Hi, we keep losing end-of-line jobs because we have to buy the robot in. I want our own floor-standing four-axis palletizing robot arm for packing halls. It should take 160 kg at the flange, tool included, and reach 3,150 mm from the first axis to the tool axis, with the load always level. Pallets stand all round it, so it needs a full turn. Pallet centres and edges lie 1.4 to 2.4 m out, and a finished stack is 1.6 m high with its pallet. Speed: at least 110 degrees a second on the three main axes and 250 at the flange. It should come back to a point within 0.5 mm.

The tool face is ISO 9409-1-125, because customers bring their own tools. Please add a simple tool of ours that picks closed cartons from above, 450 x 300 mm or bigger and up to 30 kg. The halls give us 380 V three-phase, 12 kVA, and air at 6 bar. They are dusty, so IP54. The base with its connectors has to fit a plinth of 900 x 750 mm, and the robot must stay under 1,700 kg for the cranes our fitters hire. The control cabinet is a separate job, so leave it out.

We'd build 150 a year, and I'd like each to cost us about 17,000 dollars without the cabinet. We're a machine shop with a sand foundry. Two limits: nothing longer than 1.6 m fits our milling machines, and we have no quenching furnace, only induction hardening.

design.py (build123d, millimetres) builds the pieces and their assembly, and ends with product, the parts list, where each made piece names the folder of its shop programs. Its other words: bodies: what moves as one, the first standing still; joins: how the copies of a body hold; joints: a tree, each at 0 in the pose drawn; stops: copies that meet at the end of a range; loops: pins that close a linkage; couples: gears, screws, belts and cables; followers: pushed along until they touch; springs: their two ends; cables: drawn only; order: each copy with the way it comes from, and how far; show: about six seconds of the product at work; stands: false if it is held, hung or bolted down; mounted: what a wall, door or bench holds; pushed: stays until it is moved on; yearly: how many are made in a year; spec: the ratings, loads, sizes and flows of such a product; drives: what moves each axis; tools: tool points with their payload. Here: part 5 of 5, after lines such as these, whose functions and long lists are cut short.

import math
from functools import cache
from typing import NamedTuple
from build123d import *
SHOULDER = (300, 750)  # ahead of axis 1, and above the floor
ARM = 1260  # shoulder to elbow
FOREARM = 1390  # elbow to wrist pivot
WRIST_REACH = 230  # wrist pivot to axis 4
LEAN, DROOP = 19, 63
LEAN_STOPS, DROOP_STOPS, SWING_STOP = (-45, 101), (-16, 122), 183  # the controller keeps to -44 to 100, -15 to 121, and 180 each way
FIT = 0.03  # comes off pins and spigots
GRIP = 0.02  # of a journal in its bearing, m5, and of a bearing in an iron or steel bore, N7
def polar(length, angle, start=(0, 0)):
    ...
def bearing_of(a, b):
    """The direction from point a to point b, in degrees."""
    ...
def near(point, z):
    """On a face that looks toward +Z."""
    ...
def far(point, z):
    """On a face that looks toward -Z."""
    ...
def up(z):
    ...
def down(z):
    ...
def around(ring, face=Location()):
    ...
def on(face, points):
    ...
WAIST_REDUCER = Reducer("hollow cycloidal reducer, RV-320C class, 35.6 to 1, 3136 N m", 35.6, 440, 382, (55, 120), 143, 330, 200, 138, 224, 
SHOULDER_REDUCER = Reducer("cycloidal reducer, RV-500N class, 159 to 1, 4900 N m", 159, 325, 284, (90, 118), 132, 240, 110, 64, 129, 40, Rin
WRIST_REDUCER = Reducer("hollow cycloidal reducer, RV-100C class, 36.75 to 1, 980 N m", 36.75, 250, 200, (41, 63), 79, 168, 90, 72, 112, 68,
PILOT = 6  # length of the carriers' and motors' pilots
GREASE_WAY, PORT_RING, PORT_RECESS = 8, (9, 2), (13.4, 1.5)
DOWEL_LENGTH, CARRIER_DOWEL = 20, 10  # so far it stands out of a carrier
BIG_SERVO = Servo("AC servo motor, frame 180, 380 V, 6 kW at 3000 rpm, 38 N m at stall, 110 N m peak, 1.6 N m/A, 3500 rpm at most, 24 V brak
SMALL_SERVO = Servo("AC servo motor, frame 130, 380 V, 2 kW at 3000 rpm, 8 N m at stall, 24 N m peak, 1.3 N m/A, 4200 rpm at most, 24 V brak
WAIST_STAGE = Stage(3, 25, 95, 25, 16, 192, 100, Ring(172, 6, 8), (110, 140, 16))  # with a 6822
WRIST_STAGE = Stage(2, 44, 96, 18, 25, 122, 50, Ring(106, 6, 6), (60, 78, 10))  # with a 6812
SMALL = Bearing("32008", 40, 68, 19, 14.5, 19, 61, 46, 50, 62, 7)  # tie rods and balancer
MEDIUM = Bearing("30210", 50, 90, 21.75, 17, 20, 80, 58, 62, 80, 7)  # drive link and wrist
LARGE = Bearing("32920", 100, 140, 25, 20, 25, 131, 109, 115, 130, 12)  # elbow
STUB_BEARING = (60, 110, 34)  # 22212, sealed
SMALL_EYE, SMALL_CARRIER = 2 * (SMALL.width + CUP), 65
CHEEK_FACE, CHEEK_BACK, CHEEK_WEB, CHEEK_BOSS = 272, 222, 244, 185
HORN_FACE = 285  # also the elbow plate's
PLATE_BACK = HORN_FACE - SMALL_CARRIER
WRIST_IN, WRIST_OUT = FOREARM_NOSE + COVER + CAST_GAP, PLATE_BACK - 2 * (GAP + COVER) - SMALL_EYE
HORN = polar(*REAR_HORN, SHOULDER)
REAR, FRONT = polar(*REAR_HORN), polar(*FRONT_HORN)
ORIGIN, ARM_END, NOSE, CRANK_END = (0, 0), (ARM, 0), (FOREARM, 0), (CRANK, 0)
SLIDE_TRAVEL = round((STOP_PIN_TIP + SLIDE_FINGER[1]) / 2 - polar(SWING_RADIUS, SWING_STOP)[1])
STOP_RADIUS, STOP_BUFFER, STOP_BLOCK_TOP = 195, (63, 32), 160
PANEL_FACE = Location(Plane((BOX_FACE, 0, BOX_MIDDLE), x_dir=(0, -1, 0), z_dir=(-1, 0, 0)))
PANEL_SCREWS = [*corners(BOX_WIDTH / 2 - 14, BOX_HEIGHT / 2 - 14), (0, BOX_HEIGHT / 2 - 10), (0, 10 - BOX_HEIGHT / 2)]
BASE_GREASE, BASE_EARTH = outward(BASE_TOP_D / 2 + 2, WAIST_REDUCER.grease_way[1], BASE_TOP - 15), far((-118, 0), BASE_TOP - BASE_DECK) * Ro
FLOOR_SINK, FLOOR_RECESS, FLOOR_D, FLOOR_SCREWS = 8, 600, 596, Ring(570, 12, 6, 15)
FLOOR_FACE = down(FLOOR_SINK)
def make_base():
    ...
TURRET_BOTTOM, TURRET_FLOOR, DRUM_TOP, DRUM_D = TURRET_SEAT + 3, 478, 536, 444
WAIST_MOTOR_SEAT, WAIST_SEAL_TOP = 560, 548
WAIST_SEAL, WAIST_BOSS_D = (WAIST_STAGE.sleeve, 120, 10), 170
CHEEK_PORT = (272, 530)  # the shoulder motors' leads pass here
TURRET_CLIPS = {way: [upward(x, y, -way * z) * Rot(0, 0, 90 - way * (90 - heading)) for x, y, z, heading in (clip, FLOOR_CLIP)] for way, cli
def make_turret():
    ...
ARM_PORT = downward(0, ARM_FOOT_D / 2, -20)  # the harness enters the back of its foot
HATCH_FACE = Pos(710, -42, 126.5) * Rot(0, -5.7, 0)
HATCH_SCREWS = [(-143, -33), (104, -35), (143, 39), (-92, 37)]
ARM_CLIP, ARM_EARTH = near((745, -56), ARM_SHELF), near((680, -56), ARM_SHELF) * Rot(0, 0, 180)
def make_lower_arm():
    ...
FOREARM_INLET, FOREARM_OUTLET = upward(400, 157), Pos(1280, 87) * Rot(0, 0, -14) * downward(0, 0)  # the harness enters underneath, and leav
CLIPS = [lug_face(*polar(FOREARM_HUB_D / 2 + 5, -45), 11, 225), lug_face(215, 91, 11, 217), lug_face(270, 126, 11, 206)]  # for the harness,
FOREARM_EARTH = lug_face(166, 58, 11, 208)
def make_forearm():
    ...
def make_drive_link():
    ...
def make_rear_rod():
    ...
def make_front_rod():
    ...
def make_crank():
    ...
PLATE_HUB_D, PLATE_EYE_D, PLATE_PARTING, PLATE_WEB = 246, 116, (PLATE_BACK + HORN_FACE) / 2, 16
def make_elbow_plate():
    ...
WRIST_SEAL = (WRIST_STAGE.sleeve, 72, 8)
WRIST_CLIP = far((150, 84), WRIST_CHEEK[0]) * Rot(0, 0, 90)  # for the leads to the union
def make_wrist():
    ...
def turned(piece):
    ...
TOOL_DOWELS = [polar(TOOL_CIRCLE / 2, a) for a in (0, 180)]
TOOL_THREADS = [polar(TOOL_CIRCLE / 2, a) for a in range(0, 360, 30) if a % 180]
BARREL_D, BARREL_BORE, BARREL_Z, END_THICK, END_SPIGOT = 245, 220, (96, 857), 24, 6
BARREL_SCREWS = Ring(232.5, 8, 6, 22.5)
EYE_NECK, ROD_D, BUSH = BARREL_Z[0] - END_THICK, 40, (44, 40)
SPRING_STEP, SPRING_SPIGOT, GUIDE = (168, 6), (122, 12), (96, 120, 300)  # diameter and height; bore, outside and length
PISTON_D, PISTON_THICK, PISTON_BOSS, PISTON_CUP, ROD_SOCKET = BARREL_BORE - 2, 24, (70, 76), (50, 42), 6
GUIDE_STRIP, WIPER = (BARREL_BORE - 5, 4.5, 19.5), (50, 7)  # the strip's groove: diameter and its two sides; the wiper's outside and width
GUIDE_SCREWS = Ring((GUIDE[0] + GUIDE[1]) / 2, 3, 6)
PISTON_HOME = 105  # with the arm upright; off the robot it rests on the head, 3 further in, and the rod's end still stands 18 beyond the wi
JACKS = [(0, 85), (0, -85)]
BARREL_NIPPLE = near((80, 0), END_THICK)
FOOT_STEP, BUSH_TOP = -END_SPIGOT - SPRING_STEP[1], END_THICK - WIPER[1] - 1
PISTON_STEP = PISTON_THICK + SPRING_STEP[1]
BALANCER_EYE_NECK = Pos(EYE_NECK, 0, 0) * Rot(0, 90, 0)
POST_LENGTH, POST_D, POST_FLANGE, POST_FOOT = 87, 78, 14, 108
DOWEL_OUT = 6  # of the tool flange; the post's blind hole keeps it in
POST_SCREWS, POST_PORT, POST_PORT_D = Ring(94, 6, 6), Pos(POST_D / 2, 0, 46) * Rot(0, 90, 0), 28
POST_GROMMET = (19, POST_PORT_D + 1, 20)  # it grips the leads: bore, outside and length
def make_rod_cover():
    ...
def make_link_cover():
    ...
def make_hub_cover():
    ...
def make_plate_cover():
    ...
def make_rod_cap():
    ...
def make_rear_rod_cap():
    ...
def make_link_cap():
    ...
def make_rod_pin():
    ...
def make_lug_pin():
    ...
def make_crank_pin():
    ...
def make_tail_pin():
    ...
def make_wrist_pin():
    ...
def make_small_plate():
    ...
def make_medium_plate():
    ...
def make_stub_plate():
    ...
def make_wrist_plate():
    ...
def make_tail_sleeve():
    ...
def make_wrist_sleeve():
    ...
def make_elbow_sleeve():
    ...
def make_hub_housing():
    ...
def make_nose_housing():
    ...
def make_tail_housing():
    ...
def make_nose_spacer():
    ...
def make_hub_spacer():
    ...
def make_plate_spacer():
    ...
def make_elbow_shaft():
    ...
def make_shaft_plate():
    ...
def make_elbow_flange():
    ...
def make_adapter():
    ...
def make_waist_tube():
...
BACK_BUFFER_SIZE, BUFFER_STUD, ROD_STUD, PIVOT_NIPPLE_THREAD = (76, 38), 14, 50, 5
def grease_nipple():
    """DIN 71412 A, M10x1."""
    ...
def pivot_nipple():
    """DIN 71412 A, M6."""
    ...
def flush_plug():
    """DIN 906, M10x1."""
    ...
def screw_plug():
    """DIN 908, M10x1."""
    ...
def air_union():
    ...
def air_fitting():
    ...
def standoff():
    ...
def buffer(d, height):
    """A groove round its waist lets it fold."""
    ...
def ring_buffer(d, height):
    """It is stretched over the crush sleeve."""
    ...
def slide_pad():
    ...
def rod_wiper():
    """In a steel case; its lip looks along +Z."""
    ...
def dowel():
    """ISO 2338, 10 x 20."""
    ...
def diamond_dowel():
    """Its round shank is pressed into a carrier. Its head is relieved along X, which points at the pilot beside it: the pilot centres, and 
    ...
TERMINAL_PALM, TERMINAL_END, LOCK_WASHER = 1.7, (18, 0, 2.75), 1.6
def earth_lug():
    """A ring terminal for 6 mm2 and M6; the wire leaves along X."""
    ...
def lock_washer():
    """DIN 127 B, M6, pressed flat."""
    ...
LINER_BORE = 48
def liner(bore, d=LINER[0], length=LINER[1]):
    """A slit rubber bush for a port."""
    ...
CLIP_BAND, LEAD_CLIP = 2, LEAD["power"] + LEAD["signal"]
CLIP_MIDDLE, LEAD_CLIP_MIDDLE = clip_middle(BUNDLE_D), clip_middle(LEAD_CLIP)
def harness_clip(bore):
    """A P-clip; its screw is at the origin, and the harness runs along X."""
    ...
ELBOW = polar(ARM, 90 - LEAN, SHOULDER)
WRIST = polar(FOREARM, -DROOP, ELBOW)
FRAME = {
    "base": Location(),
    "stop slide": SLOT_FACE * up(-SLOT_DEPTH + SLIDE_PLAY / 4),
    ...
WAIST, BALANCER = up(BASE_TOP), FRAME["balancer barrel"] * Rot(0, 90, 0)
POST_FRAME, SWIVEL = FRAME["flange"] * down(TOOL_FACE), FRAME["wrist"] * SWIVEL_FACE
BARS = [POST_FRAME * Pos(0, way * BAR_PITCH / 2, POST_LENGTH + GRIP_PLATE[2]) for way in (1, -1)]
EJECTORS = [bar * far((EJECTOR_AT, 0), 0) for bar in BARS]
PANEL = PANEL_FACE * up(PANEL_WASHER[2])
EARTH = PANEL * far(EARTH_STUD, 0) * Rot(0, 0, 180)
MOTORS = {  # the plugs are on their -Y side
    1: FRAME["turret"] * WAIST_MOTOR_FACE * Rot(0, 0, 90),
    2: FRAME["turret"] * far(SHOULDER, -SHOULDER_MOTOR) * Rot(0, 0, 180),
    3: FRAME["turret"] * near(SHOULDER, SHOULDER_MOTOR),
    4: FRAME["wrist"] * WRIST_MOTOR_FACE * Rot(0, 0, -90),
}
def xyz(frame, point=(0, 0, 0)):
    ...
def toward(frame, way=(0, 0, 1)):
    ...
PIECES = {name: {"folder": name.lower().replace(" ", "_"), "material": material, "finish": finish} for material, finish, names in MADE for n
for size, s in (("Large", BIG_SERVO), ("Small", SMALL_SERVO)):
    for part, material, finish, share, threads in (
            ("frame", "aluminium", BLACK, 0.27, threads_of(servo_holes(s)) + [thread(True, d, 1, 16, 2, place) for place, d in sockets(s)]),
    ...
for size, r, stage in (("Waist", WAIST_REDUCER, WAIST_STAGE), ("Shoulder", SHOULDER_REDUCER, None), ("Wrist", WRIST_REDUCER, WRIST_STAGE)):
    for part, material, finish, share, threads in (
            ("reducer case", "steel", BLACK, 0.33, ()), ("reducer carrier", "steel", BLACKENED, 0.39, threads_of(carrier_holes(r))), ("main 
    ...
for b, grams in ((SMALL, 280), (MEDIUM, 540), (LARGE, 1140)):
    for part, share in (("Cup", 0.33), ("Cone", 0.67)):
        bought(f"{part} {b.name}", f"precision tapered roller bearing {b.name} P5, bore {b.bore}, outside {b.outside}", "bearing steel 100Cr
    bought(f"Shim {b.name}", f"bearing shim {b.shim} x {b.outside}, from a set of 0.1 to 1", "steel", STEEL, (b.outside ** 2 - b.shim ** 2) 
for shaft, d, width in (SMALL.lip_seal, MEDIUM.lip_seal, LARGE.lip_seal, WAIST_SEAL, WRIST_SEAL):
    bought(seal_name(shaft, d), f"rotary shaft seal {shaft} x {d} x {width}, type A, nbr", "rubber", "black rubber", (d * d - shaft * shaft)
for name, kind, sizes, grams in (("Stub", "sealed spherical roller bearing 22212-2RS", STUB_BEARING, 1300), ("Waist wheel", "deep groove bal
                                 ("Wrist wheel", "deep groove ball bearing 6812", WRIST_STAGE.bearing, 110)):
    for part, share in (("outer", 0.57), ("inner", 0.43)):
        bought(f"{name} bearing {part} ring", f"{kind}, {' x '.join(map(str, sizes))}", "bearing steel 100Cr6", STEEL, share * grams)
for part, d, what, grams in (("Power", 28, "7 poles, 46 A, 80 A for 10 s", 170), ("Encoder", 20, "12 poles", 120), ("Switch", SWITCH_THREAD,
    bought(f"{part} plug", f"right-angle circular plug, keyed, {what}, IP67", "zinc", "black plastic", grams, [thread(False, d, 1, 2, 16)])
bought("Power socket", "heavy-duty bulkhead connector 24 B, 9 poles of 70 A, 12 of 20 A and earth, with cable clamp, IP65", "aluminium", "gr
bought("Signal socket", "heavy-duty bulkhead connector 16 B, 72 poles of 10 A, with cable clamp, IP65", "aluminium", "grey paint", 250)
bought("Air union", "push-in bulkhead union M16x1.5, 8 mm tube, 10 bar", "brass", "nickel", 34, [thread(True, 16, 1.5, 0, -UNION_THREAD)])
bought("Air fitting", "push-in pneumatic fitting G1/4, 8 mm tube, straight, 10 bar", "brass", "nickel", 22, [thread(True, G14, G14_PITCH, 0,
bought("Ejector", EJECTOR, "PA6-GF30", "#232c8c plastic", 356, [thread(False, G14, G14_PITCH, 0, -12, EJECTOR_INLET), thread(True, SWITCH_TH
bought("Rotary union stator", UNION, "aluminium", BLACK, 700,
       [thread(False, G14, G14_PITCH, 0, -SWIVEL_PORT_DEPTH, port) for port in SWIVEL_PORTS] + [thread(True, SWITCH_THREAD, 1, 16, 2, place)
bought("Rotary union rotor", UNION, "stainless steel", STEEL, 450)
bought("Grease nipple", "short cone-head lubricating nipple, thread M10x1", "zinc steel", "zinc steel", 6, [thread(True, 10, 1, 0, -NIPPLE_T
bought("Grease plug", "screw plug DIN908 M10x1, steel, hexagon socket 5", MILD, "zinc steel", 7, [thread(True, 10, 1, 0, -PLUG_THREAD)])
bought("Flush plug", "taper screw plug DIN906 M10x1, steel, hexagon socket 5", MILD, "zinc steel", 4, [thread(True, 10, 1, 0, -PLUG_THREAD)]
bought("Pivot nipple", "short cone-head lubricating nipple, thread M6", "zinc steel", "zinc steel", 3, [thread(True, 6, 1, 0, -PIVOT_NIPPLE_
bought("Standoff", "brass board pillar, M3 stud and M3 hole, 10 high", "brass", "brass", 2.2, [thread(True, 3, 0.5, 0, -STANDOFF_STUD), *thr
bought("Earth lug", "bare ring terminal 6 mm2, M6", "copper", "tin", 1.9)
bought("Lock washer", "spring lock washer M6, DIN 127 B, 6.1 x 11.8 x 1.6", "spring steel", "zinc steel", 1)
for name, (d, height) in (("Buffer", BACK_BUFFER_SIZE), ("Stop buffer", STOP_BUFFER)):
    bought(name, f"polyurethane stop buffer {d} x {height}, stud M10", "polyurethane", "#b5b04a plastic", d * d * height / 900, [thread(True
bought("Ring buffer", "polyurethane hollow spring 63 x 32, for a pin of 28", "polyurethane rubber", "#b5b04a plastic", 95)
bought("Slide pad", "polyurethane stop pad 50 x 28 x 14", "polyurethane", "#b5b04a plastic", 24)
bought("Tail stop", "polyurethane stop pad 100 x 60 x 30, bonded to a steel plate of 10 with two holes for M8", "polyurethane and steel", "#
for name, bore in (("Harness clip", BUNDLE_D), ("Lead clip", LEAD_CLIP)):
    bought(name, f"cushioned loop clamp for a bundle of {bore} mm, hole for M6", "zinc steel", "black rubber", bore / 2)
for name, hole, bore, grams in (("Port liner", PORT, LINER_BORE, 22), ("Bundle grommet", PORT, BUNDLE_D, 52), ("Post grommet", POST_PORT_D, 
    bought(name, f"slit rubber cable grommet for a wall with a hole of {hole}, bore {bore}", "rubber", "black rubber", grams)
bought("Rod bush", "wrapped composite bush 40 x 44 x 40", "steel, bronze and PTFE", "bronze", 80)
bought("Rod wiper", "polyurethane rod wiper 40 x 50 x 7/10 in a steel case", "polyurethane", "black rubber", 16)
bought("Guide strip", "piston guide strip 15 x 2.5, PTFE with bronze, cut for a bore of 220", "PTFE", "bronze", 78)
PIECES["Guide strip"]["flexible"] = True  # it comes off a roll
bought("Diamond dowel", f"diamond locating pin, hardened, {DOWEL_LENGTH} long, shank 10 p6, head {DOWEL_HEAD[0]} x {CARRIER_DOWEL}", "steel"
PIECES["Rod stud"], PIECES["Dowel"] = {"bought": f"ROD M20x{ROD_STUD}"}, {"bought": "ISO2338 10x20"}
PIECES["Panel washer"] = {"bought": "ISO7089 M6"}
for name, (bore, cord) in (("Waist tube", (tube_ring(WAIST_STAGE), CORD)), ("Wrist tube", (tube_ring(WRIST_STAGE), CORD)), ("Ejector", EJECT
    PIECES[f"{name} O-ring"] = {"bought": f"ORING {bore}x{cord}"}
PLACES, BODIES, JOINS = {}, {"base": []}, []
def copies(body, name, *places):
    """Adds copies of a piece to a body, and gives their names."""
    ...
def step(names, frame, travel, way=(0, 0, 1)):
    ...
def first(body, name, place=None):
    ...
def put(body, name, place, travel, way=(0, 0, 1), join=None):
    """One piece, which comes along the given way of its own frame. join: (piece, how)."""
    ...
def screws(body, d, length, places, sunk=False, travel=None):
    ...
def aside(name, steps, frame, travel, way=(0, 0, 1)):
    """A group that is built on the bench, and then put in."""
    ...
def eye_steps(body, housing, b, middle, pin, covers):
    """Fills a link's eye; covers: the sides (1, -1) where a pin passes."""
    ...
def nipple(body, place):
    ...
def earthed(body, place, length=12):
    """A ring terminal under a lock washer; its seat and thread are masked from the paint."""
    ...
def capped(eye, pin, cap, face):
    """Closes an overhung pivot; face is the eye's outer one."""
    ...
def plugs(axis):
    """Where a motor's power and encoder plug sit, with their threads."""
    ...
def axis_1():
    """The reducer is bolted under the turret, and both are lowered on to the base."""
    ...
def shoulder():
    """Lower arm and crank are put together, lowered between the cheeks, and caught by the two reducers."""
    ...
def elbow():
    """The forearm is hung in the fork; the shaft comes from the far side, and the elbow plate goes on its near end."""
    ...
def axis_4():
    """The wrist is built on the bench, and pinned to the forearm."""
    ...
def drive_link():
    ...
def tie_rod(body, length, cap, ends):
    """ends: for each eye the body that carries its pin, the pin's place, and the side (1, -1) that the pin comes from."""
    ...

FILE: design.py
def balancer():
    """The springs are shut in under a press; the balancer then hangs between the elbow shaft and the turret's lug."""
    # Its jack screws hold it at the pins' distance while it goes on; they are tools, and the plugs then take their place.
    barrel, rod, top, bottom = "balancer barrel", "balancer rod", FRAME["balancer barrel"], FRAME["balancer rod"]
    head, foot, piston = BALANCER * down(BARREL_Z[0]), BALANCER * up(BARREL_Z[1]), BALANCER * up(PISTON_HOME + STROKE)
    seat, neck = piston * up(PISTON_BOSS[1] - ROD_SOCKET), bottom * BALANCER_EYE_NECK
    upper = [first(barrel, "Balancer eye", top), *eye_steps(barrel, "Balancer eye", SMALL, top, "lower arm", [1]),
             put(barrel, "Barrel head", head, 30, (0, 0, -1)), screws(barrel, 20, 50, [head * down(-END_SPIGOT)]), nipple(barrel, head * BARREL_NIPPLE)]
    lower = [first(rod, "Balancer eye", bottom), *eye_steps(rod, "Balancer eye", SMALL, bottom, "turret", [1]), put(rod, "Rod stud", neck * up(ROD_STUD - 20), 30)]
    plunger = [first(rod, "Piston", piston), {"put": copies(rod, "Guide strip", piston), "in_place": "wound"}, put(rod, "Balancer rod", seat, 30), screws(rod, 20, 55, [piston * down(PISTON_CUP[1])]),
               put(rod, "Inner spring", piston * up(PISTON_STEP), 820), put(rod, "Outer spring", piston * up(PISTON_THICK), 820)]
    guide = [first(barrel, "Barrel foot", foot), put(barrel, "Rod bush", foot * up(BUSH_TOP - BUSH[1]), 60, join=("Barrel foot", "press")),
             put(barrel, "Rod wiper", foot * up(END_THICK - WIPER[1]), 20, join=("Barrel foot", "press")), put(barrel, "Spring guide", foot * down(FOOT_STEP), 30),
             screws(barrel, 6, 50, around(GUIDE_SCREWS, foot * up(END_THICK)))]
    bench = [first(barrel, "Barrel", BALANCER), *aside("barrel foot", guide, foot, 350), screws(barrel, 6, 40, around(BARREL_SCREWS, foot * up(END_THICK))), *aside("plunger", plunger, piston, 900, (0, 0, -1)),
             *aside("barrel head", upper, head, 50), screws(barrel, 6, 40, around(BARREL_SCREWS, head * up(END_THICK))), *aside("lower eye", lower, BALANCER, 50)]
    return [*aside("balancer", bench, top, 200, (0, 0, -1)), *capped(barrel, "lower arm", "Rod cap", top * down(-SMALL_EYE / 2)),
            *capped(rod, "turret", "Rod cap", bottom * down(-SMALL_EYE / 2)), step(copies(barrel, "Flush plug", *on(head * up(END_THICK - 1), JACKS)), head, 15)]


def connector_panel():
    face, inside = PANEL * up(PANEL_THICK), PANEL * far(BOARD_AT, 0)
    bench = [first("base", "Panel", PANEL)]
    for name, (middle, _) in SOCKETS.items():
        bench += [put("base", f"{name.capitalize()} socket", face * Pos(*middle), 30), screws("base", 4, 10, on(face * up(5), socket_screws(name)))]
    bench += [step(copies("base", "Air union", *on(face, AIR_PORTS)), face, 30), *earthed("base", EARTH, 10), step(copies("base", "Standoff", *on(inside, BOARD_SCREWS)), inside, 15),
              put("base", "Battery board", inside * up(STANDOFF), 30), screws("base", 3, 6, on(inside * up(STANDOFF + BOARD[2]), BOARD_SCREWS))]
    return [put("base", "Panel gasket", PANEL_FACE, 20), step(copies("base", "Panel washer", *on(PANEL_FACE, PANEL_SCREWS)), PANEL_FACE, 20),
            *aside("panel", bench, PANEL, 80), screws("base", 6, 20, on(face, PANEL_SCREWS))]


def base_floor():
    """Gasket and washers are laid on the plate, which goes on from below once the leads lie in the base."""
    plate = FLOOR_FACE * up(PANEL_WASHER[2])
    bench = [first("base", "Floor plate", plate), put("base", "Floor gasket", FLOOR_FACE, 20, (0, 0, -1)),
             step(copies("base", "Panel washer", *around(FLOOR_SCREWS, FLOOR_FACE)), FLOOR_FACE, 20, (0, 0, -1))]
    return [*aside("floor", bench, plate, 60), screws("base", FLOOR_SCREWS.screw, 20, around(FLOOR_SCREWS, plate * up(FLOOR_PLATE)), True)]


def gripper():
    plate = POST_FRAME * up(POST_LENGTH)
    steps = [put("flange", "Dowel", POST_FRAME * Pos(*TOOL_DOWELS[0], DOWEL_OUT - DOWEL_LENGTH), 30, join=("Tool flange", "press")), put("flange", "Post", POST_FRAME, 30), screws("flange", 10, 30, on(POST_FRAME * up(POST_FLANGE), TOOL_THREADS), travel=120),
             put("flange", "Post grommet", POST_FRAME * POST_PORT * down(1), 25, (0, 0, -1), ("Post", "press")), put("flange", "Gripper plate", plate, 30), screws("flange", 6, 25, around(POST_SCREWS, plate * up(GRIP_PLATE[2])), True)]
    for k, (bar, pump) in enumerate(zip(BARS, EJECTORS)):
        bench = [first("flange", "Gripper bar", bar)]
        for end in BAR_ENDS:
            cap = bar * end * up(BAR_GASKET[1])
            bench += [put("flange", "Bar gasket", bar * end, 20), put("flange", "Bar cap", cap, 20), screws("flange", 5, 20, on(cap * up(BAR_CAP), BAR_PORTS), True)]
        bench += [put("flange", "Ejector O-ring", pump * Pos(VACUUM_PORT, 0, EJECTOR_RECESS[1] / 2), 20), put("flange", "Ejector", pump, 20),
                  screws("flange", 5, 25, on(pump * up(EJECTOR_SIZE[2] - 6), EJECTOR_SCREWS)), put("flange", "Air fitting", pump * EJECTOR_INLET, 20), put("flange", "Switch plug", pump * SWITCH_SOCKET, 25)]
        steps += [*aside(f"bar {k + 1}", bench, bar, 80), screws("flange", 6, 40, on(bar * Pos(GRIP_PLATE_AT, 0, BAR_HEIGHT - 8), BAR_SCREWS)), put("flange", "Foam pad", bar * up(BAR_HEIGHT), 20, join=("Gripper bar", "glue"))]
    return steps


ORDER = [
    *axis_1(), *shoulder(), *elbow(), *axis_4(), *drive_link(),
    *tie_rod("rear rod", ARM, "Rear rod cap", [("turret", far(HORN, PLATE_BACK), -1), ("elbow plate", far(REAR, PLATE_BACK), -1)]),
    *tie_rod("front rod", FOREARM, "Rod cap", [("elbow plate", near(FRONT, HORN_FACE), 1), ("wrist", far(FRONT, WRIST_OUT - SMALL_CARRIER), -1)]),
    *balancer(), *connector_panel(), *base_floor(), *gripper(),
    put("lower arm", "Hatch", FRAME["lower arm"] * HATCH_FACE, 20), screws("lower arm", 5, 8, on(FRAME["lower arm"] * HATCH_FACE * up(SHEET), HATCH_SCREWS)),
]

# ---------------------------------------------------------------- joints
ACROSS, UPRIGHT = [0, 1, 0], [0, 0, 1]


def pivot(point, z):
    return xyz(FRAME["turret"], (*point, z))


def hinge(name, fixed, moves, at, axis=ACROSS, **more):
    return {"name": name, "type": "hinge", "on": fixed, "moves": moves, "at": at, "axis": axis, **more}


# Axes 2 and 3 range from stop to stop; axis 1 pushes its slide, which meets a pad 3 degrees beyond the range. The controller also keeps the angle between the two arms from 30 to 163 degrees, so that no parallelogram folds flat;
# the forearm meets the fold stop at 27, and the drive link the tail stop at 168. With the rear crush sleeve of axis 2 spent, the rear parallelogram is still 4 degrees from flat.
SWING_ENDS, LEAN_ENDS, DROOP_ENDS = [-180, 180], [v - LEAN for v in LEAN_STOPS], [v - DROOP for v in DROOP_STOPS]
JOINTS = [
    hinge("axis 1", "base", "turret", xyz(WAIST * up(WAIST_REDUCER.length / 2)), UPRIGHT, range=SWING_ENDS),
    hinge("axis 2", "turret", "lower arm", pivot(SHOULDER, -CHEEK_BOSS), range=LEAN_ENDS, after={"axis 3": 26 - DROOP}),
    hinge("axis 3", "turret", "crank", pivot(SHOULDER, CHEEK_BOSS), range=DROOP_ENDS, after={"axis 2": 61 - LEAN}),
    {"name": "stop slide", "type": "slide", "on": "base", "moves": "stop slide", "at": xyz(FRAME["stop slide"]), "axis": ACROSS, "range": [-SLIDE_TRAVEL, SLIDE_TRAVEL]},
    hinge("elbow", "lower arm", "forearm", pivot(ELBOW, 0)),
    hinge("crank pivot", "crank", "drive link", xyz(FRAME["drive link"])),
    hinge("plate pivot", "lower arm", "elbow plate", pivot(ELBOW, PLATE_PARTING)),
    hinge("horn pivot", "turret", "rear rod", xyz(FRAME["rear rod"])),
    hinge("wrist pivot", "forearm", "wrist", pivot(WRIST, 0)),
    hinge("front pivot", "elbow plate", "front rod", xyz(FRAME["front rod"])),
    hinge("axis 4", "wrist", "flange", xyz(FRAME["flange"] * up(WRIST_REDUCER.length / 2)), UPRIGHT, range=[-360, 360]),
    hinge("balancer pivot", "lower arm", "balancer barrel", xyz(BALANCER)),
    {"name": "balancer stroke", "type": "slide", "on": "balancer barrel", "moves": "balancer rod", "at": xyz(BALANCER * up(BARREL_Z[1])), "axis": toward(BALANCER)},
    hinge("centre gear 1", "turret", "centre gear 1", xyz(WAIST * up(WAIST_REDUCER.length)), UPRIGHT),
    hinge("centre gear 4", "wrist", "centre gear 4", xyz(FRAME["flange"] * up(WRIST_REDUCER.length)), UPRIGHT),
    *[hinge(f"rotor {axis}", "wrist" if axis == 4 else "turret", f"rotor {axis}", xyz(frame), toward(frame)) for axis, frame in MOTORS.items()],
]
STOPS = [{"joint": joint, "at": at, "between": [moving, fixed]} for joint, ends, moving, pair in (
    ("stop slide", (-SLIDE_TRAVEL, SLIDE_TRAVEL), "Stop slide-1", ("Slide pad-2", "Slide pad-1")),
    ("axis 2", LEAN_ENDS, "Lower arm-1", ("Ring buffer-1", "Ring buffer-2")), ("axis 3", DROOP_ENDS, "Crank-1", ("Stop buffer-1", "Stop buffer-2"))) for at, fixed in zip(ends, pair)]
LOOPS = [
    {"between": ["drive link", "forearm"], "at": xyz(FRAME["drive link"], (ARM, 0, 0)), "axis": ACROSS},
    {"between": ["rear rod", "elbow plate"], "at": xyz(FRAME["rear rod"], (ARM, 0, 0)), "axis": ACROSS},
    {"between": ["front rod", "wrist"], "at": xyz(FRAME["front rod"], (FOREARM, 0, 0)), "axis": ACROSS},
    {"between": ["balancer rod", "turret"], "at": xyz(FRAME["balancer rod"]), "axis": ACROSS},
]
COUPLES = [
    {"follows": "centre gear 1", "drive": "axis 1", "ratio": -WAIST_REDUCER.ratio, "between": ["Waist input gear-1", "Waist crankshaft-1"], "unit": True},
    {"follows": "rotor 1", "drive": "centre gear 1", "ratio": -WAIST_STAGE.wheel / WAIST_STAGE.pinion, "between": ["Waist pinion-1", "Waist wheel-1"]},
    {"follows": "rotor 2", "drive": "axis 2", "ratio": SHOULDER_REDUCER.ratio, "between": ["Shoulder input gear-1", "Shoulder crankshaft-1"], "unit": True},
    {"follows": "rotor 3", "drive": "axis 3", "ratio": -SHOULDER_REDUCER.ratio, "between": ["Shoulder input gear-2", "Shoulder crankshaft-4"], "unit": True},
    {"follows": "centre gear 4", "drive": "axis 4", "ratio": WRIST_REDUCER.ratio, "between": ["Wrist input gear-1", "Wrist crankshaft-1"], "unit": True},
    {"follows": "rotor 4", "drive": "centre gear 4", "ratio": -WRIST_STAGE.wheel / WRIST_STAGE.pinion, "between": ["Wrist pinion-1", "Wrist wheel-1"]},
]

# ---------------------------------------------------------------- harness
# The drives, the 24 V supply, their breakers and the two-channel stop circuit are in the control cabinet, which is left out; the stop buttons drop the drives' contactors and the brakes' 24 V.
# 380 V three-phase, 12 kVA: drives 1 to 3 (24 A, 69 A peak) reach their motors by the power socket and a cable of 4 x 4 + 2 x 1 mm2 each; drive 4 (6.2 A, 18.5 A peak) by one of 4 x 1.5 + 2 x 0.75 mm2.
# At 1.6 N m/A the large motors give back 328 V at 3400 rpm, the top speed of axis 3; at 1.3 N m/A the small one gives 315 V at 4010 rpm.
# 24 V, 5 A: each brake (1.2 A) has a relay output on its drive, and the thin pair of its motor's cable.
# 5 V, 0.3 A from each drive: each encoder and winding sensor by the signal socket and a cable of 4 twisted pairs.
# 3.6 V from the battery board, through a fuse and a diode for each cell and the signal socket's terminals: keeps the encoders' turn counts.
# 24 V, 0.3 A: each ejector by the signal socket, a cable of 5 cores and the slip ring: its supply and blow-off valves from two outputs of the controller, and its vacuum switch to an input.
# The controller lifts only on a good grip, stops if that fades, and leaves a carton only when the switch shows that the vacuum is gone.
# Earth: from the power socket by a lead each to panel, base, lower arm and forearm; to each motor's frame by its cable, and so to turret and wrist.
# Air, 6 bar, always on, from a receiver behind a check valve: two tubes from the panel's unions through the rotary union to the ejectors. Without current these go on sucking; if a tube bursts, the non-return valve shuts.
LANE = 5.6  # the leads that run up the arm lie in a braided sleeve, at so many times this from its middle
BATTERY_PLUG = (-22, 0, 10)
BASE_LOOP = (105, 85, 70)  # the leads turn round in the base: radius of the bend under the waist tube, radius of the half turn before it, and height
EARTH_LEAD, SWITCH_LEAD, GREEN_YELLOW = 5, 5, "#9ab52a plastic"
GLAND_FACES = (WAIST_SEAL_TOP - 4, WAIST_MOTOR_SEAT + GLAND_PLATE)


def via(body, point, way, frame=None):
    frame = frame or FRAME[body]
    return [body, xyz(frame, point), toward(frame, way)]


def from_panel(start, lane):
    """From the back of the connector panel round the base, and up through the waist tube and its gland. These 1.4 m take the twist of axis 1, 130 degrees a metre,
    and let the panel come out by 150, to change the cells."""
    (x, y), (rise, turn, z) = lane, BASE_LOOP
    return [via("base", start, (0, 0, -1), PANEL * up(PANEL_THICK)), via("base", (rise, -2 * turn - y, z + x), (1, 0, 0)), via("base", (rise + turn + y, -turn, z + x), (0, 1, 0)),
            via("base", (rise, y, z + x), (-1, 0, 0)), via("base", (x, y, z + rise), UPRIGHT), *[via("turret", (x, y, height), UPRIGHT, Location()) for height in GLAND_FACES]]


def plug_end(body, place, d):
    return via(body, (0, -1.6 * d, PLUG_AXIS * d + 8), (0, 1, 0), place)


def into_plug(axis, which):
    return plug_end("wrist" if axis == 4 else "turret", *plugs(axis)[which])


def socket_back(name, height, aside=0):
    return (SOCKETS[name][0][0] + aside, height, -SOCKET_BACK)


def from_socket(name, height, lane, aside=0):
    return from_panel(socket_back(name, height, aside), lane)


def to_shoulder(lane, way, aside):
    """Over the gear case, through two clips, and out through a cheek; way: 1 to the far side, -1 to the near one, where it lies flat under the crank. aside: from the clips' middle."""
    (x, y), (port_x, height), top = lane, CHEEK_PORT, GLAND_FACES[1] + 50
    drum, floor = [via("turret", LEAD_CLIP_MIDDLE, (way, 0, 0), FRAME["turret"] * face * Pos(0, -0.9 * way * aside, 0.4 * aside)) for face in TURRET_CLIPS[way]]
    if way > 0:
        points = [via("turret", (x + 12, y + 52, top), (0.25, 1, 0), Location()), drum]
    else:
        points = [via("turret", (x + 50, y - 4, top), (1, -0.3, 0), Location()), drum, via("turret", (136 - aside, -154 - 0.6 * aside, DRUM_TOP + 10), (0.6, -1, -0.1), Location())]
    return [*points, floor, *[via("turret", (port_x + out + way * aside, way * z, height - 6 + aside / 2), (0.4, way, 0), Location()) for out, z in ((0, CHEEK_BACK + 11), (16, CHEEK_FACE))]]


def to_base_motor(axis, kind, height):
    lane = LANES[axis, kind]
    return cable(LEAD[kind], [*from_socket(kind, height, lane), *(to_shoulder(lane, 1 if axis == 2 else -1, -LEAD["signal"] / 2 if kind == "power" else LEAD["power"] / 2) if axis > 1 else []), into_plug(axis, kind == "signal")])


def in_bundle(a, b, body, x, y, z, angle, across=0):
    """A point of one of the leads; a and b are its place in the bundle."""
    way, beside = Vector(*polar(1, angle), across).normalized(), Vector(*polar(1, angle + 90))
    return via(body, tuple(Vector(x, y, z) + LANE * (a * beside + b * way.cross(beside))), tuple(way))


def along(body, face, point, way):
    """The bundle where a clip or a grommet holds it."""
    x, y, _ = toward(face, way)
    return (body, *xyz(face, point), bearing_of(ORIGIN, (x, y)))


# For the elbow the bundle lies in one loose turn, 650 long, from the clip in the lower arm to the clip on the forearm's hub; it needs 600 with the elbow at its stop of 168 degrees.
TO_ARM = [
    ("turret", BUNDLE[0] - 14, 890, -BUNDLE[1], 90), ("turret", 34, 956, 4, 0, -0.1), ("lower arm", 54, 240, -12, -151, -0.1),
    *[along("lower arm", ARM_PORT, (0, 0, z), (0, 0, 1)) for z in (-8, 24)],
    ("lower arm", 62, 54, -20, -25), ("lower arm", 480, -50, -60, 0, -0.2),
]
OVER_ELBOW = [
    along("lower arm", ARM_CLIP, CLIP_MIDDLE, (1, 0, 0)),
    ("lower arm", 844, -93, -84, -64, 0.8), ("lower arm", 924, -102, 71, 43, 0.3), ("lower arm", 983, -14, 94, 45, -0.2), ("lower arm", 1069, 45, 21, 14, -0.5),
    along("forearm", CLIPS[0], CLIP_MIDDLE, (-1, 0, 0)),
]
TO_NOSE = [
    *[along("forearm", face, CLIP_MIDDLE, (-1, 0, 0)) for face in CLIPS[1:]],
    ("forearm", 342, 121, -5, 0), ("forearm", 392, 150, 0, 60), ("forearm", 408, 178, 0, 60), ("forearm", 466, 211, 0, 0),
    ("forearm", 740, 170, 0, -13), ("forearm", 1040, 98, 0, -16), ("forearm", 1220, 38, 0, -17),
    *[along("forearm", FOREARM_OUTLET, (0, 0, z), (0, 0, -1)) for z in (19, -6)],
]


def up_the_arm(a, b, route=(*TO_ARM, *OVER_ELBOW, *TO_NOSE)):
    """From the gland, through both arms, to the forearm's nose."""
    return [in_bundle(a, b, *point) for point in route]


def bundled(a, b):
    return (BUNDLE[0] - a * LANE, BUNDLE[1] - b * LANE)


def to_wrist_motor(which, a):
    x, y, z = (FRAME["wrist"].inverse() * Pos(*into_plug(4, which)[1])).position
    rise, fall = 86 - a * LANE, x - 84
    return [*up_the_arm(a, -1), in_bundle(a, -1, "wrist", 86, 198, 0, 90), via("wrist", ((rise + fall) / 2, 198 - z / 2, (z - LANE) / 2), (fall - rise, 0, z)),
            via("wrist", (fall, 198, z), (0, -1, 0)), via("wrist", (fall, y - 2, z), (0, -1, 0)), via("wrist", (x - 42, y - 44, z), (1, 0, 0)), into_plug(4, which)]


def over_wrist(a, b):
    """From the gland, through both arms, and from the forearm's nose in a free loop to the clip inside the wrist's near cheek."""
    x, y, z = xyz(WRIST_CLIP, LEAD_CLIP_MIDDLE)
    ahead, inward = -(a + 0.4) * (LANE - 0.4), (b - 0.8) * (LANE - 0.4)
    return [*up_the_arm(a, b), in_bundle(a, b, "wrist", 86, 198, 0, 90), via("wrist", ((86 + x) / 2 + ahead, 198 + z / 2 - inward, z / 2), (x - 86, 0, z)),
            *[via("wrist", (x + ahead, height, z - inward), (0, -1, 0)) for height in (198, y)]]


def air_to_union(k, a):
    port = SWIVEL * SWIVEL_PORTS[k]
    return [*from_panel((*AIR_PORTS[k], -UNION_THREAD), bundled(a, 1)), *over_wrist(a, 1), via("wrist", (0, -46, 70), (0, 1, -0.1), port), via("wrist", (0, 0, FITTING_TOP), (0, 0, -1), port)]


def lead_to_union(k, lane):
    """It passes under the air tubes, or over them, and round the union to its plug."""
    height, z = ((16, 92), (62, 112))[k]
    return [*from_socket("signal", 18 - 36 * k, bundled(*lane), -8), *over_wrist(*lane), *[via("wrist", (x, height, z), (1, 0, 0)) for x in (180, WRIST_REACH + 10)],
            plug_end("wrist", SWIVEL * SWIVEL_SOCKETS[k], SWITCH_THREAD)]


def through_axis_4(kind, way, drop):
    """From the union's rotor down the wrist tube and out of the post's port, which all turn together; way and drop: its place in the port."""
    x = SWIVEL_OUTLETS[kind]
    return [via("flange", (x, -way * abs(x), -SWIVEL_SPIGOT), (0, 0, -1), SWIVEL), via("flange", (-10 - drop, way * 4.5, 12), UPRIGHT, POST_FRAME),
            *[via("flange", (out, way * 4.5, POST_PORT.position.Z + drop), (1, 0, 0), POST_FRAME) for out in (POST_D / 2 + 1 - POST_GROMMET[2], POST_D / 2 + 1)]]


def to_ejector(k):
    way, inlet = 1 - 2 * k, EJECTORS[k] * EJECTOR_INLET
    return [*through_axis_4("air", way, 3), via("flange", (76, way * 12, 44), (1, way * 0.3, -0.3), POST_FRAME), via("flange", (116, way * 34, -16), (0, way * 0.2, -1), POST_FRAME),
            via("flange", (154, way * 49, -55), (1, way * 0.25, 0), POST_FRAME), via("flange", (0, 0, 92), (0, 0, -1), inlet), via("flange", (0, 0, FITTING_TOP), (0, 0, -1), inlet)]


def to_switch(k):
    way = 1 - 2 * k
    return [*through_axis_4("switch", way, -4), via("flange", (62, way * 16, 42), (1, way, 0), POST_FRAME), plug_end("flange", EJECTORS[k] * SWITCH_SOCKET, SWITCH_THREAD)]


def into_lug(body, place):
    return via(body, TERMINAL_END, (-1, 0, 0), FRAME[body] * place)


def arm_earth(body, place, height, lane, route):
    return cable(EARTH_LEAD, [*from_socket("power", height, bundled(*lane), -9), *up_the_arm(*lane, route), into_lug(body, place)], GREEN_YELLOW)


def cable(d, points, finish="black rubber"):
    return {"d": d, "finish": finish, "through": points}


INSIDE_PANEL = PANEL * up(PANEL_THICK)
CABLES = [
    to_base_motor(1, "power", 39), to_base_motor(1, "signal", 27),
    to_base_motor(2, "power", -13), to_base_motor(2, "signal", 9),
    to_base_motor(3, "power", -39), to_base_motor(3, "signal", -9),
    cable(11, [*from_socket("power", 13, bundled(1, -1)), *to_wrist_motor(0, 1)]),
    cable(8, [*from_socket("signal", -27, bundled(-1, -1)), *to_wrist_motor(1, -1)]),
    *[cable(8, route, "#2a3cb4 plastic") for k, a in enumerate((1, -1)) for route in (air_to_union(k, a), to_ejector(k))],
    *[cable(SWITCH_LEAD, route) for k, lane in enumerate(((0, 2), (-2, 0))) for route in (lead_to_union(k, lane), to_switch(k))],
    cable(4, [via("base", BATTERY_PLUG, UPRIGHT, PANEL * far(BOARD_AT, 0) * up(STANDOFF + BOARD[2])), via("base", (22, -5, -SOCKET_BACK - 20), (-1, 0.2, 0), INSIDE_PANEL),
              via("base", socket_back("signal", 0, 9), UPRIGHT, INSIDE_PANEL)]),
    cable(EARTH_LEAD, [via("base", TERMINAL_END, (1, 0, 0), EARTH), via("base", (-26, -66, -SOCKET_BACK - 30), (-1, 0.1, -0.1), INSIDE_PANEL),
                       via("base", socket_back("power", -49, 9), UPRIGHT, INSIDE_PANEL)], GREEN_YELLOW),
    cable(EARTH_LEAD, [via("base", socket_back("power", 49, 9), (0, 0, -1), INSIDE_PANEL), via("base", (-215, 30, 150), (1, -0.3, 0.3)), via("base", (-176, 4, 245), UPRIGHT), into_lug("base", BASE_EARTH)], GREEN_YELLOW),
    arm_earth("lower arm", ARM_EARTH, 49, (2, 0.1), TO_ARM), arm_earth("forearm", FOREARM_EARTH, -49, (-0.1, -2), TO_ARM + OVER_ELBOW),
]


def move(seconds, *angles):
    return {"move": {f"axis {k + 1}": angle for k, angle in enumerate(angles)}, "seconds": seconds}

product = {
    "name": "Four-axis palletizing robot, 160 kg",
    "yearly": 150,
    "pieces": PIECES,
    "bodies": BODIES,
    "joins": JOINS,
    "joints": JOINTS,
    "stops": STOPS,
    "followers": [{"joint": "stop slide", "between": ["Stop slide-1", "Stop pin-1"], "pushed": True}],
    "loops": LOOPS,
    "couples": COUPLES,
    "springs": [{"copy": f"{name} spring-1", "from": ["balancer rod", xyz(BALANCER * up(PISTON_HOME + STROKE + PISTON_THICK + rise))], "to": ["balancer barrel", xyz(BALANCER * up(BARREL_Z[1] - END_SPIGOT - rise))]}
                for name, rise in (("Outer", 0), ("Inner", SPRING_STEP[1]))],
    "cables": CABLES,
    "order": ORDER,
    # Rated and peak torques of axes 1 to 3 are the reducers'; their motors give 38 N m, through 135 or 159 to 1, at an efficiency of 0.82. On axis 4 they are the motor's, through 80 to 1 at 0.8.
    # Weight and payload ask up to 7.1 kN m of axis 2; the balancer leaves 3.3 to its drive, and 1.6 with no payload. Of axis 3 they ask 3.4.
    # Axis 4 reaches 300 degrees a second, 50 rpm, only for a moment; over a cycle it runs at under 20 rpm, half of what its reducer bears without pause.
    "drives": [
        {"joint": "axis 1", "by": ["Large motor stator-1", "Large motor rotor-1"], "rated": 3136, "peak": 7840, "speed": 123, "brake": True},
        {"joint": "axis 2", "by": ["Large motor stator-2", "Large motor rotor-2"], "rated": 4900, "peak": 12250, "speed": 123, "brake": True},
        {"joint": "axis 3", "by": ["Large motor stator-3", "Large motor rotor-3"], "rated": 4900, "peak": 12250, "speed": 128, "brake": True},
        {"joint": "axis 4", "by": ["Small motor stator-1", "Small motor rotor-1"], "rated": 510, "peak": 1500, "speed": 300, "brake": True},
    ],
    "tools": [{"on": "Tool flange-1", "at": xyz(POST_FRAME), "payload_kg": 160}],
    "show": [move(0.7, 0, -4, -26, 0), move(1.4, -75, 4, -70, 165), move(0.6, -75, 4, -54, 165), move(0.3, -75, 4, -54, 165), move(0.5, -75, 2, -66, 165), move(1.8, 45, 6, -24, -45), move(1, 0, 0, 0, 0)],
    "stands": False,
    "mounted": ["Base-1"],
    # The mass is the robot's 1510 kg and the gripper. IP54 is meant for motors, gear rooms, pivots, plugs and the base's inside; the harness's ways through the other castings are open
    "spec": {"grams": 1520000, "volts": 380, "watts": 12000, "ip": 54, "mates": [["Tool flange-1", "PCD 125"]],
             "flows": [{"of": "air", "bar": 0.6, "in": xyz(bar, (0, 0, BAR_HEIGHT + 2)), "out": xyz(pump, (VACUUM_PORT, 0, 5)), "bore": JET} for bar, pump in zip(BARS, EJECTORS)]},
}


def placed(name, piece):
    return [place * piece for place in PLACES[name]]


if __name__ == "__main__":
    assembly = Compound(children=[
        *placed("Base", make_base()),  # Base
        *placed("Rear rod", make_rear_rod()),  # Rear rod
        *placed("Front rod", make_front_rod()),  # Front rod
        *placed("Turret", make_turret()),  # Turret
        *placed("Lower arm", make_lower_arm()),  # Lower arm
        *placed("Crank", make_crank()),  # Crank
        *placed("Drive link", make_drive_link()),  # Drive link
        *placed("Forearm", make_forearm()),  # Forearm
        *placed("Elbow plate", make_elbow_plate()),  # Elbow plate
        *placed("Wrist", make_wrist()),  # Wrist
        *placed("Rod cover", make_rod_cover()),  # Rod cover
        *placed("Link cover", make_link_cover()),  # Link cover
        *placed("Hub cover", make_hub_cover()),  # Hub cover
        *placed("Plate cover", make_plate_cover()),  # Plate cover
        *placed("Rod cap", make_rod_cap()),  # Rod cap
        *placed("Rear rod cap", make_rear_rod_cap()),  # Rear rod cap
        *placed("Link cap", make_link_cap()),  # Link cap
        *placed("Small plate", make_small_plate()),  # Small plate
        *placed("Medium plate", make_medium_plate()),  # Medium plate
        *placed("Stub plate", make_stub_plate()),  # Stub plate
        *placed("Wrist plate", make_wrist_plate()),  # Wrist plate
        *placed("Shaft plate", make_shaft_plate()),  # Shaft plate
        *placed("Nose spacer", make_nose_spacer()),  # Nose spacer
        *placed("Hub spacer", make_hub_spacer()),  # Hub spacer
        *placed("Plate spacer", make_plate_spacer()),  # Plate spacer
        *placed("Adapter", make_adapter()),  # Adapter
        *placed("Tool flange", make_tool_flange()),  # Tool flange
        *placed("Piston", make_piston()),  # Piston
        *placed("Rod pin", make_rod_pin()),  # Rod pin
        *placed("Crank pin", make_crank_pin()),  # Crank pin
        *placed("Tail pin", make_tail_pin()),  # Tail pin
        *placed("Wrist pin", make_wrist_pin()),  # Wrist pin
        *placed("Elbow flange", make_elbow_flange()),  # Elbow flange
        *placed("Stop pin", make_stop_pin()),  # Stop pin
        *placed("Crush sleeve", make_crush_sleeve()),  # Crush sleeve
        *placed("Stop slide", make_stop_slide()),  # Stop slide
        *placed("Lug pin", make_lug_pin()),  # Lug pin
        *placed("Elbow shaft", make_elbow_shaft()),  # Elbow shaft
        *placed("Tail sleeve", make_tail_sleeve()),  # Tail sleeve
        *placed("Wrist sleeve", make_wrist_sleeve()),  # Wrist sleeve
        *placed("Elbow sleeve", make_elbow_sleeve()),  # Elbow sleeve
        *placed("Waist tube", make_waist_tube()),  # Waist tube
        *placed("Wrist tube", make_wrist_tube()),  # Wrist tube
        *placed("Balancer rod", make_balancer_rod()),  # Balancer rod
        *placed("Barrel head", make_barrel_head()),  # Barrel head
        *placed("Barrel foot", make_barrel_foot()),  # Barrel foot
        *placed("Balancer eye", make_balancer_eye()),  # Balancer eye
        *placed("Barrel", make_barrel()),  # Barrel
        *placed("Motor guard", make_motor_guard()),  # Motor guard
        *placed("Tall guard", make_tall_guard()),  # Tall guard
        *placed("Gland plate", make_gland_plate()),  # Gland plate
        *placed("Gland backing", make_gland_backing()),  # Gland backing
        *placed("Hatch", make_hatch()),  # Hatch
        *placed("Panel", make_panel()),  # Panel
        *placed("Floor plate", make_floor_plate()),  # Floor plate
        *placed("Slot cover", make_slot_cover()),  # Slot cover
        *placed("Outer spring", make_outer_spring()),  # Outer spring
        *placed("Inner spring", make_inner_spring()),  # Inner spring
        *placed("Waist wheel", make_waist_wheel()),  # Waist wheel
        *placed("Waist pinion", make_waist_pinion()),  # Waist pinion
        *placed("Wrist wheel", make_wrist_wheel()),  # Wrist wheel
        *placed("Wrist pinion", make_wrist_pinion()),  # Wrist pinion
        *placed("Hub housing", make_hub_housing()),  # Hub housing
        *placed("Nose housing", make_nose_housing()),  # Nose housing
        *placed("Tail housing", make_tail_housing()),  # Tail housing
        *placed("Post", make_post()),  # Post
        *placed("Gripper plate", make_gripper_plate()),  # Gripper plate
        *placed("Gripper bar", make_gripper_bar()),  # Gripper bar
        *placed("Bar cap", make_bar_cap()),  # Bar cap
        *placed("Foam pad", make_foam_pad()),  # Foam pad
        *placed("Panel gasket", make_panel_gasket()),  # Panel gasket
        *placed("Floor gasket", make_floor_gasket()),  # Floor gasket
        *placed("Bar gasket", make_bar_gasket()),  # Bar gasket
        *placed("Harness gland", make_harness_gland()),  # Harness gland
        *placed("Spring guide", make_spring_guide()),  # Spring guide
        *placed("Tube liner", make_tube_liner()),  # Tube liner
        *placed("Battery board", make_battery_board()),  # Battery board
        *placed("Large motor frame", servo_frame(BIG_SERVO)),  # Large motor frame
        *placed("Large motor stator", servo_stator(BIG_SERVO)),  # Large motor stator
        *placed("Large motor rotor", servo_rotor(BIG_SERVO)),  # Large motor rotor
        *placed("Large motor brake", servo_brake(BIG_SERVO)),  # Large motor brake
        *placed("Large motor encoder", servo_encoder(BIG_SERVO)),  # Large motor encoder
        *placed("Large motor bearing", servo_bearing(BIG_SERVO)),  # Large motor bearing
        *placed("Large motor seal", servo_seal(BIG_SERVO)),  # Large motor seal
        *placed("Large motor key", parallel_key(BIG_SERVO)),  # Large motor key
        *placed("Large motor O-ring", spigot_ring(BIG_SERVO.pilot, -PILOT / 2)),  # Large motor O-ring
        *placed("Large motor cap screw", cap_screw(*CAP_SCREW)),  # Large motor cap screw
        *placed("Small motor frame", servo_frame(SMALL_SERVO)),  # Small motor frame
        *placed("Small motor stator", servo_stator(SMALL_SERVO)),  # Small motor stator
        *placed("Small motor rotor", servo_rotor(SMALL_SERVO)),  # Small motor rotor
        *placed("Small motor brake", servo_brake(SMALL_SERVO)),  # Small motor brake
        *placed("Small motor encoder", servo_encoder(SMALL_SERVO)),  # Small motor encoder
        *placed("Small motor bearing", servo_bearing(SMALL_SERVO)),  # Small motor bearing
        *placed("Small motor seal", servo_seal(SMALL_SERVO)),  # Small motor seal
        *placed("Small motor key", parallel_key(SMALL_SERVO)),  # Small motor key
        *placed("Small motor O-ring", spigot_ring(SMALL_SERVO.pilot, -PILOT / 2)),  # Small motor O-ring
        *placed("Small motor cap screw", cap_screw(*CAP_SCREW)),  # Small motor cap screw
        *placed("Waist reducer case", reducer_case(WAIST_REDUCER)),  # Waist reducer case
        *placed("Waist reducer carrier", reducer_carrier(WAIST_REDUCER, WAIST_STAGE)),  # Waist reducer carrier
        *placed("Waist main bearing", main_bearing(WAIST_REDUCER)),  # Waist main bearing
        *placed("Waist cycloid disc", cycloid_disc(WAIST_REDUCER)),  # Waist cycloid disc
        *placed("Waist crankshaft", crankshaft(WAIST_REDUCER)),  # Waist crankshaft
        *placed("Waist reducer seal", reducer_seal(WAIST_REDUCER)),  # Waist reducer seal
        *placed("Waist reducer O-ring", spigot_ring(WAIST_REDUCER.body, WAIST_REDUCER.length - 4)),  # Waist reducer O-ring
        *placed("Waist input gear", turned(centre_gear(WAIST_REDUCER, WAIST_STAGE))),  # Waist input gear
        *placed("Waist centre bearing", centre_bearing(WAIST_REDUCER)),  # Waist centre bearing
        *placed("Shoulder reducer case", reducer_case(SHOULDER_REDUCER)),  # Shoulder reducer case
        *placed("Shoulder reducer carrier", reducer_carrier(SHOULDER_REDUCER)),  # Shoulder reducer carrier
        *placed("Shoulder main bearing", main_bearing(SHOULDER_REDUCER)),  # Shoulder main bearing
        *placed("Shoulder cycloid disc", cycloid_disc(SHOULDER_REDUCER)),  # Shoulder cycloid disc
        *placed("Shoulder crankshaft", crankshaft(SHOULDER_REDUCER)),  # Shoulder crankshaft
        *placed("Shoulder reducer seal", reducer_seal(SHOULDER_REDUCER)),  # Shoulder reducer seal
        *placed("Shoulder reducer O-ring", spigot_ring(SHOULDER_REDUCER.body, SHOULDER_REDUCER.length - 4)),  # Shoulder reducer O-ring
        *placed("Shoulder input gear", input_gear()),  # Shoulder input gear
        *placed("Wrist reducer case", reducer_case(WRIST_REDUCER)),  # Wrist reducer case
        *placed("Wrist reducer carrier", reducer_carrier(WRIST_REDUCER, WRIST_STAGE)),  # Wrist reducer carrier
        *placed("Wrist main bearing", main_bearing(WRIST_REDUCER)),  # Wrist main bearing
        *placed("Wrist cycloid disc", cycloid_disc(WRIST_REDUCER)),  # Wrist cycloid disc
        *placed("Wrist crankshaft", crankshaft(WRIST_REDUCER)),  # Wrist crankshaft
        *placed("Wrist reducer seal", reducer_seal(WRIST_REDUCER)),  # Wrist reducer seal
        *placed("Wrist reducer O-ring", spigot_ring(WRIST_REDUCER.body, WRIST_REDUCER.length - 4)),  # Wrist reducer O-ring
        *placed("Wrist input gear", turned(centre_gear(WRIST_REDUCER, WRIST_STAGE))),  # Wrist input gear
        *placed("Wrist centre bearing", centre_bearing(WRIST_REDUCER)),  # Wrist centre bearing
        *placed("Cup 32008", bearing_cup(SMALL)),  # Cup 32008
        *placed("Cone 32008", bearing_cone(SMALL)),  # Cone 32008
        *placed("Shim 32008", shim(SMALL)),  # Shim 32008
        *placed("Cup 30210", bearing_cup(MEDIUM)),  # Cup 30210
        *placed("Cone 30210", bearing_cone(MEDIUM)),  # Cone 30210
        *placed("Shim 30210", shim(MEDIUM)),  # Shim 30210
        *placed("Cup 32920", bearing_cup(LARGE)),  # Cup 32920
        *placed("Cone 32920", bearing_cone(LARGE)),  # Cone 32920
        *placed("Shim 32920", shim(LARGE)),  # Shim 32920
        *placed("Lip seal 50x62", lip_seal(*SMALL.lip_seal)),  # Lip seal 50x62
        *placed("Lip seal 62x80", lip_seal(*MEDIUM.lip_seal)),  # Lip seal 62x80
        *placed("Lip seal 115x130", lip_seal(*LARGE.lip_seal)),  # Lip seal 115x130
        *placed("Lip seal 100x120", lip_seal(*WAIST_SEAL)),  # Lip seal 100x120
        *placed("Lip seal 50x72", lip_seal(*WRIST_SEAL)),  # Lip seal 50x72
        *placed("Stub bearing outer ring", bearing_ring(STUB_BEARING, True)),  # Stub bearing outer ring
        *placed("Stub bearing inner ring", bearing_ring(STUB_BEARING, False)),  # Stub bearing inner ring
        *placed("Waist wheel bearing outer ring", bearing_ring(WAIST_STAGE.bearing, True)),  # Waist wheel bearing outer ring
        *placed("Waist wheel bearing inner ring", bearing_ring(WAIST_STAGE.bearing, False)),  # Waist wheel bearing inner ring
        *placed("Wrist wheel bearing outer ring", bearing_ring(WRIST_STAGE.bearing, True)),  # Wrist wheel bearing outer ring
        *placed("Wrist wheel bearing inner ring", bearing_ring(WRIST_STAGE.bearing, False)),  # Wrist wheel bearing inner ring
        *placed("Power plug", angle_plug(28)),  # Power plug
        *placed("Encoder plug", angle_plug(20)),  # Encoder plug
        *placed("Switch plug", angle_plug(SWITCH_THREAD)),  # Switch plug
        *placed("Power socket", bulkhead_socket("power")),  # Power socket
        *placed("Signal socket", bulkhead_socket("signal")),  # Signal socket
        *placed("Air union", air_union()),  # Air union
        *placed("Air fitting", air_fitting()),  # Air fitting
        *placed("Ejector", ejector()),  # Ejector
        *placed("Rotary union stator", union_stator()),  # Rotary union stator
        *placed("Rotary union rotor", union_rotor()),  # Rotary union rotor
        *placed("Grease nipple", grease_nipple()),  # Grease nipple
        *placed("Grease plug", screw_plug()),  # Grease plug
        *placed("Flush plug", flush_plug()),  # Flush plug
        *placed("Pivot nipple", pivot_nipple()),  # Pivot nipple
        *placed("Standoff", standoff()),  # Standoff
        *placed("Earth lug", earth_lug()),  # Earth lug
        *placed("Lock washer", lock_washer()),  # Lock washer
        *placed("Buffer", buffer(*BACK_BUFFER_SIZE)),  # Buffer
        *placed("Stop buffer", buffer(*STOP_BUFFER)),  # Stop buffer
        *placed("Ring buffer", ring_buffer(*STOP_BUFFER)),  # Ring buffer
        *placed("Slide pad", slide_pad()),  # Slide pad
        *placed("Tail stop", tail_stop()),  # Tail stop
        *placed("Harness clip", harness_clip(BUNDLE_D)),  # Harness clip
        *placed("Lead clip", harness_clip(LEAD_CLIP)),  # Lead clip
        *placed("Post grommet", liner(*POST_GROMMET)),  # Post grommet
        *placed("Port liner", liner(LINER_BORE)),  # Port liner
        *placed("Bundle grommet", liner(BUNDLE_D)),  # Bundle grommet
        *placed("Rod bush", tube(ROD_D + 2 * FIT, BUSH[0] + 2 * GRIP, 0, BUSH[1])),  # Rod bush
        *placed("Rod wiper", rod_wiper()),  # Rod wiper
        *placed("Guide strip", tube(GUIDE_STRIP[0], BARREL_BORE - 0.1, GUIDE_STRIP[1] + 0.1, GUIDE_STRIP[2] - 0.1)),  # Guide strip
        *placed("Rod stud", spun((0, -ROD_STUD), (20, -ROD_STUD, 1), (20, 0, 1), (0, 0))),  # Rod stud
        *placed("Dowel", dowel()),  # Dowel
        *placed("Diamond dowel", diamond_dowel()),  # Diamond dowel
        *placed("Panel washer", tube(*PANEL_WASHER[:2], 0, PANEL_WASHER[2])),  # Panel washer
        *placed("Waist tube O-ring", o_ring(tube_ring(WAIST_STAGE))),  # Waist tube O-ring
        *placed("Wrist tube O-ring", o_ring(tube_ring(WRIST_STAGE))),  # Wrist tube O-ring
        *placed("Ejector O-ring", o_ring(*EJECTOR_RING)),  # Ejector O-ring
        *placed("Port O-ring", o_ring(*PORT_RING)),  # Port O-ring
        *placed("Cap screw M3x6", cap_screw(3, 6)),  # Cap screw M3x6
        *placed("Cap screw M4x10", cap_screw(4, 10)),  # Cap screw M4x10
        *placed("Cap screw M5x8", cap_screw(5, 8)),  # Cap screw M5x8
        *placed("Cap screw M4x16", cap_screw(4, 16)),  # Cap screw M4x16
        *placed("Cap screw M5x16", cap_screw(5, 16)),  # Cap screw M5x16
        *placed("Cap screw M5x25", cap_screw(5, 25)),  # Cap screw M5x25
        *placed("Cap screw M6x10", cap_screw(6, 10)),  # Cap screw M6x10
        *placed("Cap screw M6x12", cap_screw(6, 12)),  # Cap screw M6x12
        *placed("Cap screw M6x20", cap_screw(6, 20)),  # Cap screw M6x20
        *placed("Cap screw M6x40", cap_screw(6, 40)),  # Cap screw M6x40
        *placed("Cap screw M6x50", cap_screw(6, 50)),  # Cap screw M6x50
        *placed("Cap screw M8x20", cap_screw(8, 20)),  # Cap screw M8x20
        *placed("Cap screw M8x30", cap_screw(8, 30)),  # Cap screw M8x30
        *placed("Cap screw M10x25", cap_screw(10, 25)),  # Cap screw M10x25
        *placed("Cap screw M10x30", cap_screw(10, 30)),  # Cap screw M10x30
        *placed("Cap screw M10x40", cap_screw(10, 40)),  # Cap screw M10x40
        *placed("Cap screw M10x55", cap_screw(10, 55)),  # Cap screw M10x55
        *placed("Cap screw M12x40", cap_screw(12, 40)),  # Cap screw M12x40
        *placed("Cap screw M12x80", cap_screw(12, 80)),  # Cap screw M12x80
        *placed("Cap screw M16x70", cap_screw(16, 70)),  # Cap screw M16x70
        *placed("Cap screw M20x50", cap_screw(20, 50)),  # Cap screw M20x50
        *placed("Cap screw M20x55", cap_screw(20, 55)),  # Cap screw M20x55
        *placed("Cap screw M20x130", cap_screw(20, 130)),  # Cap screw M20x130
        *placed("Sunk screw M5x20", sunk_screw(5, 20)),  # Sunk screw M5x20
        *placed("Sunk screw M6x20", sunk_screw(6, 20)),  # Sunk screw M6x20
        *placed("Sunk screw M6x25", sunk_screw(6, 25)),  # Sunk screw M6x25
        *placed("Sunk screw M6x30", sunk_screw(6, 30)),  # Sunk screw M6x30
        *placed("Sunk screw M8x25", sunk_screw(8, 25)),  # Sunk screw M8x25
        *placed("Sunk screw M8x40", sunk_screw(8, 40)),  # Sunk screw M8x40
        *placed("Sunk screw M10x25", sunk_screw(10, 25)),  # Sunk screw M10x25
        *placed("Sunk screw M10x30", sunk_screw(10, 30)),  # Sunk screw M10x30
        *placed("Sunk screw M12x40", sunk_screw(12, 40)),  # Sunk screw M12x40
    ])
